**Kick-off: sport quadcopter frame kit, 385 mm**

Hobby shops and flying schools that build small camera and training drones want a bare quadcopter frame. They fit their own motors, propellers, electronics and battery, so it must take the common ones. The rotor axes lie 385 mm apart across the diagonal. We plan 600 kits a year, at no more than €50 each to make, first-year tooling included.

**What it must take**
- Motors with M3 screws on 16 × 19 or 19 × 25 mm patterns, or three M2 screws on a 32 mm circle. The shaft end and its circlip need 8 mm.
- 8-inch propellers, running at least 30 mm above the motor's mounting face. They must clear frame and battery by 15 mm.
- Boards with M3 holes on 30.5 and 45 mm squares, including a 50 × 50 mm power board.
- A battery up to 140 × 50 × 35 mm, held by a 15 mm strap.
- A camera and a satellite receiver, away from the battery.

**Loads**
- 1 kg of equipment, for a take-off mass of 1.3 kg.
- 10 N of thrust at each motor, which may lift its mount by 3 mm at most.
- A hard landing: 40 N on one foot, with 20 N of drag.

**Size and mass**
- The bare frame, standing, fits a space of 350 × 350 × 105 mm.
- 400 g at most.
- At least 20 mm of ground clearance.

**Use**
- It flies from damp grass and shakes constantly; nothing may work loose.
- Antennas ride on it, so the structure must let radio through.
- The pilot must be able to tell front from rear in the air.
- Landing gear gets broken. The owner must be able to change it at the field without tools.
- One person assembles the kit on a table with hand tools.

Materials, processes and suppliers are open.

---

**What the brief loads hardest**

Each rotor axis is 192.5 mm from the centre. Thrust is 10 N there, but a landing puts 40 N on one foot with 20 N of drag. The landing therefore sets strength, and thrust sets stiffness.

**Design decisions**

1. **Four separate arms on a stack of plates.** A one-piece cross needs a blank of 310 × 310 mm, or 0.096 m² of thick sheet. Four arms of 172 × 38 mm need 0.026 m², and a crash costs one arm. Tubes would need a motor mount, a root clamp and a leg clamp each, twelve more pieces. With €50 to spend, one flat arm does all three jobs.

2. **Glass-epoxy, not carbon or aluminium.** Carbon and aluminium sheet both screen antennas. FR4 lets radio through, insulates, and is stiff enough. It can be bought coloured through, so the front arms are orange and the rear ones black, without paint.

3. **Arms 6.35 mm thick.** Count only the two 4.4 mm rails, clamped at the outer bolts 57 mm from the centre. At 18.6 GPa, 10 N × 135.5³ / (3 × 18,600 × 188 mm⁴) gives 2.4 mm of lift. In 5 mm sheet it would be 4.9 mm, over the limit.
   - The landing moment at the root window is 40 × 110 + 20 × 56.7 = 5,530 N mm. On a section modulus of 59 mm³ that is 94 MPa, against about 400 MPa for the laminate.
   - Truss bays take about 15 g out of each arm. Four arms without them would bring the frame to about 415 g, over the limit.

4. **Arm roots held between two plates.** Each arm has one M3 screw 44.5 mm from the centre and two at 57 mm, 10 mm to either side. In the landing case the inner screw pulls about 460 N, and the outer pair pushes up about 250 N each. The arm lies on the lower plate, and 6.35 mm spacers carry the upper one. Motor leads can enter through that gap, or change sides through the root window just outside the plates' corners.

5. **Battery on top.** The flight controller needs a plate over it in a crash. With that plate, a 35 mm pack slung underneath with 20 mm of clearance would bring the frame to about 121 mm, over the 105 mm limit. In a taller lower bay the pack would take the power board's place. So the cover serves as the battery deck, on 22.5 mm posts above the upper plate.
   - The pack lies along a diagonal in the 54 mm lane between the post screws' heads.
   - Its strap passes through two 17.5 mm slots beside it.

6. **Boards inside, accessories outside.** A second cross-shaped plate hangs 22.5 mm below the first. The bay has 55 mm between the nuts and takes the 50 mm power board. The flight controller sits under the deck. All four plates carry both hole squares. Tabs reach 88 mm from the centre for camera and receiver. In plan their corners stay about 26 mm outside the propeller circles.

7. **Plates of 1.6 mm.** The four weigh about 140 g. In 2.4 mm sheet they would add 70 g and break the mass limit. The 103 mm width just keeps the 7.5 mm nut flanges on the plate.

8. **One motor pad for all patterns.** Four 3.2 mm slots take M3 screws 16 to 27 mm apart. Three 2.2 mm holes lie on the 32 mm circle, and an 8.5 mm hole clears the shaft.

9. **Legs that clip on beside the pads.** Feet under the plates' corners would stand about 86 mm apart; here they stand 243 mm apart and tip far less easily. The price is the bending moment in decision 3.
   - Each leg is a flat fork. Shelves carry the arm, and hooks snap over its top.
   - A hook must open 3.0 mm to pass. At about 7 N/mm an acetal prong needs some 21 N. Glass-epoxy, over six times as stiff, would need about 140 N.
   - A notch in each edge of the arm stops the leg from sliding along it. A 20° wedge under each hook takes up sheet tolerance of ±0.15 mm.

10. **No mould.** If a leg mould costs €6,000, it takes €10 of every kit's €50 in the first year. Routing needs no such tool, so the legs are cut from sheet too.

**Making**

- **Arms:** drilled and routed from 6.35 mm FR4, with the weave along the arm. One outline serves all four and fits either way up. The notches' corners are drilled 1 mm to clear the leg's edges.
- **Plates:** drilled and routed from 1.6 mm FR4. Two shapes are each used twice and share one hole pattern.
- **Legs:** acetal sheet faced to 6.35 ±0.05 mm, then routed. Wedges, lands and shelves are finished in one pass, since they set the grip.
- **Posts and spacers:** turned from 5 mm bar in aluminium 6061-T6 and tapped M3.
- **Bought:** 12 M3 × 22 and 16 M3 × 8 button-head screws, and 12 flanged nylon-insert nuts, all plated against damp grass.

**Assembly on a table**

1. Put the twelve long screws through the upper plate and screw a tapped spacer tight onto each. They are now fixed studs.
2. Screw four posts onto the upper plate and four under the lower plate. Their screws' heads end up between these two plates, where they are hard to reach.
3. Turn the upper plate over onto its posts and lay the arms over the studs.
4. Fit the lower plate. Its 3.4 mm holes let it pass over twelve screws at once. Tighten the nuts to 0.5 N m.
5. Screw on the bottom plate, then the deck. Post screws take medium thread locker and 0.4 N m.
6. Push the legs up until both hooks snap.

To change a leg, spread its hooks and draw it down. To change an arm, take off the bottom plate, twelve nuts and the lower plate.

**Check against the brief**

- **Rotor diagonal 385 mm:** met.
- **Motors, boards, power board, battery and strap:** met.
- **Camera and receiver away from the battery:** met, on the tabs. Their holes lie about 23 mm outside the pack in plan and at least 38 mm below it.
- **Propeller clearance 15 mm:** met. The least is 20.9 mm, at the ends of the battery.
- **350 × 350 × 105 mm:** met, at 310 × 310 × 93.6 mm.
- **400 g:** met by estimate, at about 355 g. That is the sum of the pieces and the figure behind decisions 3 and 7; the first kit is to be weighed.
- **Ground clearance 20 mm:** met, 26 mm under the screw heads.
- **1 kg of equipment:** to be tested. The deck should sag about 0.5 mm at 3 g.
- **Lift under thrust 3 mm:** to be tested. The sum gives 2.4 mm without the plates' own give, which must be worked out before release and may add 0.6 mm at most.
- **Hard landing:** to be tested. The arm has a margin of about four. The edges of the hooks may reach 57 MPa, close to acetal's 65 MPa. If they yield, the legs need thicker sheet and the arms wider notches.
- **Shaking and damp:** to be tested, and open for the legs. A few newtons along the arm at the foot can start a leg rocking, and fewer once the acetal relaxes. The notch's 0.25 mm of play then allows about 2 mm at the foot. Since nothing may work loose, the notch must fit closer or the prongs grip harder.
- **Radio:** to be tested with a receiver. The only metal is in screws, nuts, posts and spacers.
- **Front from rear:** met by colour, to be confirmed in flight.
- **Legs changed by hand:** to be tested. Pushing one on should take about 55 N.
- **One person, hand tools:** met, with a torque driver, a hex key, a spanner and padded pliers to hold the round posts and spacers.
- **€50:** not costed. Sheet, routing, turned pieces and fasteners have yet to be priced for 600 kits, before release. One arm outline, two plate shapes and no moulds serve it.

**Trade-offs I accept**

- Changing an arm opens the whole lower stack.
- Thick orange sheet is a special purchase, and the arms' sheet must be picked to ±0.15 mm, closer than the usual tolerance.

design.py (build123d, millimetres) builds the pieces and their assembly, and ends with product, the parts list, where each made piece names the folder of its shop programs. Its other words: bodies: what moves as one, the first standing still; joins: how the copies of a body hold; joints: a tree, each at 0 in the pose drawn; holds_by: the pair that keeps a setting, or hand, or load; lifted: off the floor for this move; stops: copies that meet at the end of a range; order: each copy with the way it comes from, and how far; show: about six seconds of the product at work; comes_out: pulls right out; carries: the load of its use; yearly: how many are made in a year; spec: the ratings, loads, sizes and flows of such a product; tools: tool points with their payload.

FILE: design.py
"""Sport quadcopter frame kit: four truss arms bolted into a stack of four plates, on four clip-on legs.

The kit is sold bare. Motors, propellers, boards and battery are the owner's; the frame gives them their faces.
"""
from math import cos, radians, sin, tan

from build123d import *


# Stock
LAMINATE = "FR4"  # G10/FR4 glass-epoxy, bought unclad and coloured through, as 1/4 and 1/16 inch sheet
ORANGE, BLACK = "#f2401a", "#17171a"
LEG_MATERIAL = "acetal (POM)"
TURNED_MATERIAL = "aluminium 6061-T6"
ARM_T = 6.35
PLATE_T = 1.6
LEG_T = 6.35  # faced to +-0.05, since it fits the arm's seats and 1/4 inch acetal is sold oversize

# Layout. The front, with the orange arms, is -y.
REACH = 192.5  # frame centre to rotor axis
FRONT_LEFT, FRONT_RIGHT, REAR_RIGHT, REAR_LEFT = ARM_ANGLES = (225, 315, 45, 135)
SIDE_ANGLES = (0, 90, 180, 270)
BOLT_HOLE = 3.2  # close clearance for M3
WIDE_HOLE = 3.4  # medium clearance for M3 in the cross plates, one of which goes over twelve screws at once
LEAD_IN = 0.3  # chamfer at both mouths of the arms' bolt holes and of all tapped holes
BOLT_IN, BOLT_OUT, BOLT_SIDE = 44.5, 57, 10  # rows from the frame's centre, and offset across the arm
ROOT_BOLTS = [(BOLT_IN, 0), (BOLT_OUT, -BOLT_SIDE), (BOLT_OUT, BOLT_SIDE)]
POST_AT = 42.5

# Arm. Stations are measured from the frame's centre.
ARM_W = 28
ROOT_AT, ROOT_R = 39.5, 8  # rounded inner end
RAIL_W = 4.4
WINDOW_W = ARM_W - 2 * RAIL_W
ROOT_WINDOW, ROOT_WINDOW_R = (61.5, 71.5), 3.2
BAY_START = 79
CROSS_BAR_AT, CROSS_BAR_W = 117.3, 5.4
DIAGONALS_AT, DIAGONAL_W, DIAGONAL_ANGLE = (91.5, 146.5), 4.2, 24.5
TRUSS_R = 2.4
TIE_HOLE, TIE_FIRST, TIE_PITCH, TIE_SIDE, TIE_COUNT = 2.2, 75, 28.5, 10, 4  # on alternate rails
PAD_D = 38
PAD_WEB_R = 21.5  # the last window ends on this circle
FLARE_ANGLE, FLARE_R = 20, 8
FLARE_END = (REACH - PAD_D / 2 * sin(radians(FLARE_ANGLE)), PAD_D / 2 * cos(radians(FLARE_ANGLE)))
NECK_AT = FLARE_END[0] - (FLARE_END[1] - ARM_W / 2) / tan(radians(FLARE_ANGLE))
SHAFT_HOLE = 8.5  # clears the motor's shaft and circlip
VENT_D, VENT_AT = 9, 12.5
MOTOR_SLOT = (8, 13.5)  # takes the 16 x 19 and 19 x 25 M3 motor patterns
TRIPOD_HOLE, TRIPOD_PCD = 2.2, 32  # three-screw M2 motor mount
LEG_AT = 171.5
SEAT_W, SEAT_DEPTH = LEG_T + 0.25, 1.6  # a notch in each edge takes a prong, and locates the leg along the arm
SEAT_FLOOR = ARM_W / 2 - SEAT_DEPTH
SEAT_RELIEF_D, SEAT_RELIEF_INSET = 1, 0.3  # the notch's corners are drilled to clear the leg's edges

# Plates. One square body and one pattern
PLATE_W = 103
CORNER_AT, CORNER_R = 61, 2
BULGE_R, BULGE_BLEND = 55, 10
SLOT_W = 3.2
INNER_SLOT_AT, INNER_SLOT_L = 9.7, 11.5
ARC_SLOT_R, ARC_SLOT_ANGLE = 19.7, 56
STRAP_SLOT_AT, STRAP_SLOT_L = 26.5, 17.5
OUTER_SLOT_AT, OUTER_SLOT_L = 36.7, 17.5
BOARD_SQUARES = (30.5, 45)  # the two standard M3 flight-controller patterns
POST_SIDE = 11.5  # the bottom plate's posts stand in these holes, left and right, clear of both board squares
SIDE_HOLES = [(31.5, 0), (POST_AT, -POST_SIDE), (POST_AT, 0), (POST_AT, POST_SIDE), (51.5, 0)]
TAB_REACH, TAB_W, TAB_R, TAB_BLEND = 88, 40, 6, 5
TAB_HOLE_AT, TAB_HOLE_PITCH = 82, 29

# Leg. Heights are measured from the floor. It is drawn as cut, with its prongs unsprung.
LEG_W = 38
LEG_DROP = 53.5  # floor to the shelves that carry the arm
LEG_TAPER, FOOT_R, HIP_R = 20.5, 2.8, 30
PRONG_W = 4  # each prong is a leaf spring of 7 N/mm at its hook
FORK_FLOOR, FORK_R = 26, 6
FORK_MOUTH, FORK_WAIST, FORK_WAIST_R = 17.5, 24.5, 20
LEG_BAR_W, LEG_WINDOW_WALL, LEG_WINDOW_R = 4, 4.4, 2
HOOK_LAP = 2.3  # over the arm, from the floor of the seat
HOOK_H, HOOK_NOSE, HOOK_RAMP = 5.5, 1.4, 48
HOOK_R, EDGE_R = 2, 0.3
# A hard landing backs the wedge off, and the hook's flat land takes the load
WEDGE_ANGLE = 20
GRIP = 0.7  # the arm holds each prong this far open, so that it presses with 5 N
LAND_GAP, BACK_GAP = 0.25, 0.4  # over the arm and off the seat's floor: the wedge takes up sheet of +-0.15
RELIEF_D = 1.6  # the throat's corners are relieved into the prong, which leaves wedge and shelf whole
GRIP_X = SEAT_FLOOR - GRIP
THROAT_X, LAND_Y = GRIP_X + BACK_GAP, LEG_DROP + ARM_T + LAND_GAP
WEDGE_START = (GRIP_X - LAND_GAP / tan(radians(WEDGE_ANGLE)), LAND_Y)
WEDGE_END = (THROAT_X, LEG_DROP + ARM_T - BACK_GAP * tan(radians(WEDGE_ANGLE)))
LEG_RELIEFS = [(side * x, y) for side in (-1, 1) for x, y in (
    (THROAT_X, LEG_DROP + RELIEF_D / 2),
    (THROAT_X - RELIEF_D / 2 * sin(radians(WEDGE_ANGLE)), WEDGE_END[1] - RELIEF_D / 2 * cos(radians(WEDGE_ANGLE))))]

# Turned pieces
POST_D, POST_L = 5, 22.5
THREAD, PITCH, THREAD_DEPTH = 3, 0.5, 8  # M3 in both ends of a post, and right through a spacer
SPACER_L = 6.35
BREAK = 0.1  # outer edge, which enters nothing and bears on the laminate

# Bought fasteners: ISO 7380 button heads, flanged nylon-insert lock nuts
ARM_SCREW_L, POST_SCREW_L = 22, 8
HEAD_D, HEAD_H, HEAD_RIM, HEAD_TOP_D, KEY_AF, KEY_DEPTH = 5.7, 1.65, 0.25, 2.6, 2, 1.1
NUT_AF, NUT_HEX_H, NUT_H, NUT_COLLAR_D = 5.5, 2.9, 4.3, 5.2
NUT_FLANGE_D, NUT_FLANGE_T = 7.5, 0.5

# Heights of the undersides
ARM_Z = LEG_DROP
LOWER_Z = ARM_Z - PLATE_T
BOTTOM_Z = LOWER_Z - POST_L - PLATE_T
UPPER_Z = ARM_Z + ARM_T + SPACER_L
DECK_Z = UPPER_Z + PLATE_T + POST_L

ON_BASE = (Align.CENTER, Align.CENTER, Align.MIN)


def make_arm():
    """Origin on the rotor axis, on the underside; +x points outward. It fits either way up."""
    stations = Plane(origin=(-REACH, 0, 0))
    with BuildPart() as arm:
        # Beam and motor pad
        with BuildSketch(stations) as outline:
            with BuildLine():
                Polyline((ROOT_AT, 0), (ROOT_AT, ARM_W / 2), (NECK_AT, ARM_W / 2), FLARE_END)
                RadiusArc(FLARE_END, (REACH + PAD_D / 2, 0), PAD_D / 2)
                mirror(about=Plane.XZ)
            make_face()
            fillet([v for v in outline.vertices() if abs(v.X - ROOT_AT) < 0.01 and abs(v.Y) > 1], ROOT_R)
            fillet([v for v in outline.vertices() if abs(v.X - NECK_AT) < 0.01], FLARE_R)
        extrude(amount=ARM_T)
        # Seats for the leg's prongs
        with BuildSketch(stations):
            with Locations((LEG_AT, 0)):
                Rectangle(SEAT_W, PAD_D)
                Rectangle(SEAT_W, 2 * SEAT_FLOOR, mode=Mode.SUBTRACT)
                with GridLocations(SEAT_W - 2 * SEAT_RELIEF_INSET, 2 * (SEAT_FLOOR + SEAT_RELIEF_INSET), 2, 2):
                    Circle(SEAT_RELIEF_D / 2)
        extrude(amount=ARM_T, mode=Mode.SUBTRACT)
        # Truss: one long opening, less the cross bar and the diagonals
        with BuildSketch(stations):
            with Locations(((BAY_START + REACH) / 2, 0)):
                Rectangle(REACH - BAY_START, WINDOW_W)
            with Locations((REACH, 0)):
                Circle(PAD_WEB_R, mode=Mode.SUBTRACT)
            with Locations((CROSS_BAR_AT, 0)):
                Rectangle(CROSS_BAR_W, ARM_W, mode=Mode.SUBTRACT)
            with Locations(*[(x, 0) for x in DIAGONALS_AT]):
                Rectangle(2 * ARM_W, DIAGONAL_W, rotation=DIAGONAL_ANGLE, mode=Mode.SUBTRACT)
            offset(amount=-TRUSS_R)
            offset(amount=TRUSS_R)
        extrude(amount=ARM_T, mode=Mode.SUBTRACT)
        # Window for the motor leads
        with BuildSketch(stations):
            with Locations((sum(ROOT_WINDOW) / 2, 0)):
                RectangleRounded(ROOT_WINDOW[1] - ROOT_WINDOW[0], WINDOW_W, ROOT_WINDOW_R)
        extrude(amount=ARM_T, mode=Mode.SUBTRACT)
        # Motor face
        with BuildSketch():
            Circle(SHAFT_HOLE / 2)
            with PolarLocations(VENT_AT, 3, start_angle=-90, angular_range=270):
                Circle(VENT_D / 2)
            with PolarLocations(sum(MOTOR_SLOT) / 2, 4, start_angle=45):
                SlotCenterToCenter(MOTOR_SLOT[1] - MOTOR_SLOT[0], BOLT_HOLE)
        extrude(amount=ARM_T, mode=Mode.SUBTRACT)
        with PolarLocations(TRIPOD_PCD / 2, 3, start_angle=60):
            Hole(TRIPOD_HOLE / 2)
        # Root bolts and tie holes
        with Locations(stations):
            with Locations(*ROOT_BOLTS):
                Hole(BOLT_HOLE / 2)
            mouths = arm.edges(Select.LAST).filter_by(GeomType.CIRCLE)
            with Locations(*[(TIE_FIRST + k * TIE_PITCH, TIE_SIDE if k % 2 else -TIE_SIDE) for k in range(TIE_COUNT)]):
                Hole(TIE_HOLE / 2)
        chamfer(mouths, LEAD_IN)
    return arm.part


def plate_body():
    """A square with cut corners."""
    with BuildSketch() as body:
        Rectangle(PLATE_W, PLATE_W)
        Rectangle(2 * CORNER_AT, 2 * CORNER_AT, rotation=45, mode=Mode.INTERSECT)
        fillet(body.vertices(), CORNER_R)
    return body.sketch


def plate_pattern(hole):
    """The slots and holes of every plate, the same in each quarter."""
    with BuildSketch() as pattern:
        with PolarLocations(0, 4):
            SlotArc(Edge.make_circle(ARC_SLOT_R, start_angle=-ARC_SLOT_ANGLE / 2, end_angle=ARC_SLOT_ANGLE / 2), SLOT_W)
            with Locations((STRAP_SLOT_AT, 0)):
                SlotOverall(STRAP_SLOT_L, SLOT_W, rotation=90)
            with Locations(*SIDE_HOLES):
                Circle(hole / 2)
        with PolarLocations(0, 4, start_angle=45):
            with Locations((INNER_SLOT_AT, 0)):
                SlotOverall(INNER_SLOT_L, SLOT_W, rotation=90)
            with Locations((OUTER_SLOT_AT, 0)):
                SlotOverall(OUTER_SLOT_L, SLOT_W, rotation=90)
            with Locations((BOLT_IN, 0), (BOLT_OUT, 0)), GridLocations(0, BOLT_SIDE, 1, 3):
                Circle(hole / 2)
        for side in BOARD_SQUARES:
            with GridLocations(side, side, 2, 2):
                Circle(hole / 2)
    return pattern.sketch


def make_centre_plate():
    """The deck and the upper plate."""
    body, pattern = plate_body(), plate_pattern(BOLT_HOLE)
    with BuildPart() as plate:
        with BuildSketch() as outline:
            add(body)
            Circle(BULGE_R)
            fillet([v for v in outline.vertices() if abs(Vector(v).length - BULGE_R) < 0.01 and abs(v.Y) > 1], BULGE_BLEND)
        extrude(amount=PLATE_T)
        extrude(pattern, amount=PLATE_T, dir=(0, 0, 1), mode=Mode.SUBTRACT)
    return plate.part


def make_cross_plate():
    """The lower and the bottom plate, with four accessory tabs."""
    body, pattern = plate_body(), plate_pattern(WIDE_HOLE)
    with BuildPart() as plate:
        with BuildSketch() as outline:
            add(body)
            with PolarLocations(0, 2, angular_range=180):
                RectangleRounded(2 * TAB_REACH, TAB_W, TAB_R)
            tab_root = Vector(PLATE_W / 2, TAB_W / 2).length
            fillet([v for v in outline.vertices() if abs(Vector(v).length - tab_root) < 0.01], TAB_BLEND)
        extrude(amount=PLATE_T)
        extrude(pattern, amount=PLATE_T, dir=(0, 0, 1), mode=Mode.SUBTRACT)
        with PolarLocations(TAB_HOLE_AT, 4), GridLocations(0, TAB_HOLE_PITCH, 1, 2):
            Hole(WIDE_HOLE / 2)
    return plate.part


def flank(height, inset=0):
    """The point at that height on the leg's tapered flank, or on a parallel line inside it."""
    taper = radians(LEG_TAPER)
    return ((height - FOOT_R) * tan(taper) + (FOOT_R - inset) / cos(taper), height)


def flank_at(x, inset=0):
    """The point of the same line that lies x from the middle."""
    return flank((x - flank(0, inset)[0]) / tan(radians(LEG_TAPER)), inset)


def leg_profile():
    """The fork with its throats, hooks and window."""
    foot, hip, shoulder = flank_at(0), flank_at(LEG_W / 2), (LEG_W / 2, LAND_Y + HOOK_H)
    barb = (GRIP_X - HOOK_LAP, LAND_Y)
    nose = (barb[0], LAND_Y + HOOK_NOSE)
    ramp_top = (nose[0] + (HOOK_H - HOOK_NOSE) / tan(radians(HOOK_RAMP)), shoulder[1])
    shelf, waist, crotch = (FORK_MOUTH / 2, LEG_DROP), flank_at(FORK_WAIST / 2, PRONG_W), flank(FORK_FLOOR, PRONG_W)
    window_x, window_top = flank(FORK_FLOOR - LEG_BAR_W, LEG_WINDOW_WALL)
    with BuildSketch() as window:
        Polygon(flank_at(0, LEG_WINDOW_WALL), (window_x, window_top), (-window_x, window_top), align=None)
        fillet(window.vertices(), LEG_WINDOW_R)
    with BuildSketch() as fork:
        with BuildLine():
            Polyline(foot, hip, shoulder, ramp_top, nose, barb, WEDGE_START, WEDGE_END, (THROAT_X, LEG_DROP),
                     shelf, waist, crotch, (0, FORK_FLOOR))
            mirror(about=Plane.YZ)
        make_face()
        for corner, radius in [(foot, FOOT_R), (hip, HIP_R), (shoulder, HOOK_R), (ramp_top, HOOK_R), (nose, HOOK_R),
                               (shelf, EDGE_R), (waist, FORK_WAIST_R), (crotch, FORK_R)]:
            fillet([v for v in fork.vertices() if (Vector(abs(v.X), v.Y) - corner).length < 0.01], radius)
        add(window.sketch, mode=Mode.SUBTRACT)
    return fork.sketch


def make_leg():
    """A springy fork, drawn flat: origin under the foot, +y up.
    It is pushed up into the arm's seats until both hooks snap over, and comes off when the hooks are spread."""
    profile = leg_profile()
    with BuildPart() as leg:
        extrude(profile, amount=LEG_T, dir=(0, 0, 1))
        with Locations(*LEG_RELIEFS):
            Hole(RELIEF_D / 2)
    return leg.part


def make_post():
    with BuildPart() as post:
        Cylinder(POST_D / 2, POST_L, align=ON_BASE)
        chamfer(post.edges().filter_by(GeomType.CIRCLE), BREAK)
        Hole((THREAD - PITCH) / 2)
        with Locations(Plane.XY.offset(POST_L), Plane.XY.rotated((180, 0, 0))):
            CounterSinkHole(THREAD / 2, THREAD / 2 + LEAD_IN, THREAD_DEPTH, 90)
    return post.part


def make_spacer():
    """Tapped, so that it fixes its arm screw to the upper plate as a stud."""
    with BuildPart() as spacer:
        Cylinder(POST_D / 2, SPACER_L, align=ON_BASE)
        chamfer(spacer.edges().filter_by(GeomType.CIRCLE), BREAK)
        Hole(THREAD / 2)
        chamfer(spacer.edges(Select.LAST).filter_by(GeomType.CIRCLE), LEAD_IN)
    return spacer.part


def make_screw(length):
    with BuildPart() as screw:
        with BuildSketch(Plane.XZ):
            with BuildLine():
                Polyline((HEAD_TOP_D / 2, HEAD_H), (0, HEAD_H), (0, -length), (THREAD / 2 - PITCH / 2, -length),
                         (THREAD / 2, PITCH / 2 - length), (THREAD / 2, 0), (HEAD_D / 2, 0), (HEAD_D / 2, HEAD_RIM))
                RadiusArc((HEAD_D / 2, HEAD_RIM), (HEAD_TOP_D / 2, HEAD_H), -HEAD_D / 2)
            make_face()
        revolve(axis=Axis.Z)
        with BuildSketch(Plane.XY.offset(HEAD_H)):
            RegularPolygon(KEY_AF / 2, 6, major_radius=False)
        extrude(amount=-KEY_DEPTH, mode=Mode.SUBTRACT)
    return screw.part


def make_lock_nut():
    with BuildPart() as nut:
        with BuildSketch():
            RegularPolygon(NUT_AF / 2, 6, major_radius=False)
        extrude(amount=NUT_HEX_H)
        Cylinder(NUT_COLLAR_D / 2, NUT_H, align=ON_BASE)
        fillet(nut.edges().sort_by(Axis.Z)[-1], PITCH)
        Cylinder(NUT_FLANGE_D / 2, NUT_FLANGE_T, align=ON_BASE)
        Hole(THREAD / 2)
    return nut.part


OVER = Rot(180, 0, 0)


def at_deck_posts(z):
    return [Rot(0, 0, a) * Pos(POST_AT, 0, z) for a in SIDE_ANGLES]


def at_bottom_posts(z):
    return [Pos(x, y, z) for x in (-POST_AT, POST_AT) for y in (-POST_SIDE, POST_SIDE)]


def at_bolts(z):
    return [Rot(0, 0, a) * Pos(x, y, z) for a in ARM_ANGLES for x, y in ROOT_BOLTS]


def at_arm(angle):
    return Rot(0, 0, angle) * Pos(REACH, 0, ARM_Z)


def at_leg(angle):
    return Rot(0, 0, angle) * Pos(LEG_AT - LEG_T / 2, 0, 0) * Plane.YZ.location


if __name__ == "__main__":
    arm, leg = make_arm(), make_leg()
    centre_plate, cross_plate = make_centre_plate(), make_cross_plate()
    post, spacer = make_post(), make_spacer()
    arm_screw, post_screw = make_screw(ARM_SCREW_L), make_screw(POST_SCREW_L)
    lock_nut = make_lock_nut()
    assembly = Compound(children=[
        Pos(0, 0, UPPER_Z) * centre_plate,  # Centre plate-1
        Pos(0, 0, DECK_Z) * centre_plate,  # Centre plate-2
        Pos(0, 0, LOWER_Z) * cross_plate,  # Cross plate-1
        Pos(0, 0, BOTTOM_Z) * cross_plate,  # Cross plate-2
        at_arm(FRONT_LEFT) * arm,  # Front arm-1
        at_arm(FRONT_RIGHT) * Pos(0, 0, ARM_T) * OVER * arm,  # Front arm-2
        at_arm(REAR_RIGHT) * arm,  # Rear arm-1
        at_arm(REAR_LEFT) * arm,  # Rear arm-2
        *[at_leg(a) * leg for a in ARM_ANGLES],  # Leg
        *[p * post for p in at_deck_posts(UPPER_Z + PLATE_T)],  # Post
        *[p * post for p in at_bottom_posts(BOTTOM_Z + PLATE_T)],  # Post
        *[p * spacer for p in at_bolts(ARM_Z + ARM_T)],  # Spacer
        *[p * arm_screw for p in at_bolts(UPPER_Z + PLATE_T)],  # Arm screw
        *[p * OVER * lock_nut for p in at_bolts(LOWER_Z)],  # Lock nut
        *[p * post_screw for p in at_deck_posts(DECK_Z + PLATE_T)],  # Post screw
        *[p * post_screw for p in at_bottom_posts(LOWER_Z + PLATE_T)],  # Post screw
        *[p * OVER * post_screw for p in at_deck_posts(UPPER_Z)],  # Post screw
        *[p * OVER * post_screw for p in at_bottom_posts(BOTTOM_Z)],  # Post screw
    ])


def copies(name, first, last):
    return [f"{name}-{k}" for k in range(first, last + 1)]


UP, DOWN = [0, 0, 1], [0, 0, -1]
ARMS = ["Front arm-1", "Front arm-2", "Rear arm-1", "Rear arm-2"]
LEGS = copies("Leg", 1, 4)
STANCES = ["front left leg", "front right leg", "rear right leg", "rear left leg"]
LEG_TRAVEL = 20  # down, until the hooks are clear of the arm
ROTOR_AXES = [list(at_arm(a).position) for a in ARM_ANGLES]
FOOT = list((Rot(0, 0, FRONT_LEFT) * Pos(LEG_AT, 0, 0)).position)
BATTERY_H = 35  # the thickest 4S pack
PAYLOAD_KG = 1  # motors, battery, boards and camera, for a take-off mass of 1.3 kg
THRUST = 10  # N at one pad
LANDING, DRIFT = 40, 20  # N on one foot: 3 g at take-off mass, and the drag along the arm that may come with it
OVERALL = 2 * REACH * cos(radians(45)) + PAD_D

product = {
    "name": "Sport quadcopter frame kit, 385 mm",
    "yearly": 600,
    "pieces": {
        "Front arm": {"folder": "front_arm", "material": LAMINATE, "finish": f"{ORANGE} plastic"},
        "Rear arm": {"folder": "rear_arm", "material": LAMINATE, "finish": f"{BLACK} plastic"},
        "Centre plate": {"folder": "centre_plate", "material": LAMINATE, "finish": f"{BLACK} plastic"},
        "Cross plate": {"folder": "cross_plate", "material": LAMINATE, "finish": f"{BLACK} plastic"},
        "Leg": {"folder": "leg", "material": LEG_MATERIAL, "finish": f"{BLACK} plastic"},
        "Post": {"folder": "post", "material": TURNED_MATERIAL, "finish": "aluminium", "threads": [
            {"male": False, "d": THREAD, "pitch": PITCH, "from": [0, 0, 0], "to": [0, 0, THREAD_DEPTH]},
            {"male": False, "d": THREAD, "pitch": PITCH, "from": [0, 0, POST_L], "to": [0, 0, POST_L - THREAD_DEPTH]}]},
        "Spacer": {"folder": "spacer", "material": TURNED_MATERIAL, "finish": "aluminium", "threads": [
            {"male": False, "d": THREAD, "pitch": PITCH, "from": [0, 0, 0], "to": [0, 0, SPACER_L]}]},
        # Arm screws and nuts are black zinc plated, for damp grass, and tightened to 0.5 N m
        "Arm screw": {"bought": f"ISO7380 M3x{ARM_SCREW_L}", "finish": "blackened steel"},
        "Lock nut": {"bought": "flanged nylon-insert lock nut M3", "finish": "blackened steel", "threads": [
            {"male": False, "d": THREAD, "pitch": PITCH, "from": [0, 0, 0], "to": [0, 0, NUT_H]}]},
        # Post screws go in with medium thread locker against the rotors' shaking, at 0.4 N m
        "Post screw": {"bought": f"ISO7380 M3x{POST_SCREW_L}", "finish": "zinc steel"},
    },
    # The kit has no drive, supply, circuit or cable, and nothing in it moves in flight.
    # A leg is locked in its seats until the owner spreads its hooks, 3 mm each, and draws it off downward
    "bodies": {"frame": ["Centre plate-1"], **{name: [leg] for name, leg in zip(STANCES, LEGS)}},
    "joints": [{"name": name, "type": "slide", "on": "frame", "moves": name,
                "at": [LEG_AT * cos(radians(a)), LEG_AT * sin(radians(a)), ARM_Z], "axis": UP, "range": [-LEG_TRAVEL, 0],
                "comes_out": True, "lifted": True, "holds_by": [leg, arm]}
               for name, a, leg, arm in zip(STANCES, ARM_ANGLES, LEGS, ARMS)],
    "stops": [{"joint": name, "at": 0, "between": [leg, arm]} for name, leg, arm in zip(STANCES, LEGS, ARMS)],
    "joins": [[leg, arm, "snap"] for leg, arm in zip(LEGS, ARMS)],
    # Each arm screw is made fast to the upper plate by its tapped spacer. The plate is then turned over onto its posts,
    # and arms, lower plate and nuts go down over twelve fixed studs; the steps are listed with the frame upright
    "order": [
        {"put": ["Centre plate-1"]},
        {"put": copies("Arm screw", 1, 12), "from": UP, "travel": 30},
        {"put": copies("Spacer", 1, 12), "from": DOWN, "travel": 30},
        {"put": copies("Post", 1, 4), "from": UP, "travel": 20},
        {"put": copies("Post screw", 9, 12), "from": DOWN, "travel": 30},
        {"put": ARMS, "from": DOWN, "travel": 30},
        {"group": "lower plate", "steps": [
            {"put": ["Cross plate-1"]},
            {"put": copies("Post screw", 5, 8), "from": UP, "travel": 20},
            {"put": copies("Post", 5, 8), "from": DOWN, "travel": 20}]},
        {"put": ["@lower plate"], "from": DOWN, "travel": 30},
        {"put": copies("Lock nut", 1, 12), "from": DOWN, "travel": 30},
        {"put": ["Cross plate-2"], "from": DOWN, "travel": 20},
        {"put": copies("Post screw", 13, 16), "from": DOWN, "travel": 20},
        {"put": ["Centre plate-2"], "from": UP, "travel": 20},
        {"put": copies("Post screw", 1, 4), "from": UP, "travel": 20},
        {"put": LEGS, "from": DOWN, "travel": LEG_TRAVEL},
    ],
    "show": [
        {"move": {name: -LEG_TRAVEL for name in STANCES}, "seconds": 2},
        {"move": {name: 0 for name in STANCES[:2]}, "seconds": 2},
        {"move": {name: 0 for name in STANCES[2:]}, "seconds": 2},
    ],
    # The battery rides on the deck, clear of the ground: a 3S or 4S pack up to 140 x 50 lies flat along a diagonal, in the
    # 54 mm lane between the screw heads, under a 15 mm strap through the two outer slots beside it, and 20 mm short of
    # 8 inch propellers. The bay between the cross plates takes a 50 x 50 power board; nothing hangs under the bottom plate.
    # The whole load is put on the deck, the motors' share too
    "tools": [{"on": "Centre plate-2", "at": [0, 0, DECK_Z + PLATE_T + BATTERY_H / 2], "payload_kg": PAYLOAD_KG}],
    "carries": [{"on": ["Centre plate-2"], "newtons": 9.81 * PAYLOAD_KG}],
    "spec": {
        "size": [OVERALL, OVERALL, DECK_Z + PLATE_T + HEAD_H],
        "grams": 320,
        "mates": [*[[plate, f"holes {side}"] for plate in ("Centre plate-1", "Cross plate-2") for side in BOARD_SQUARES],
                  ["Front arm-1", f"PCD {TRIPOD_PCD}"]],
        "loads": [*[{"on": arm, "newtons": THRUST, "way": UP, "at": at} for arm, at in zip(ARMS, ROTOR_AXES)],
                  {"on": "Cross plate-2", "newtons": 9.81 * PAYLOAD_KG, "way": DOWN, "at": [0, 0, BOTTOM_Z + PLATE_T]},
                  {"on": "Leg-1", "newtons": LANDING, "way": UP, "at": FOOT},
                  {"on": "Leg-1", "newtons": DRIFT, "way": [cos(radians(FRONT_LEFT)), sin(radians(FRONT_LEFT)), 0], "at": FOOT}],
    },
}
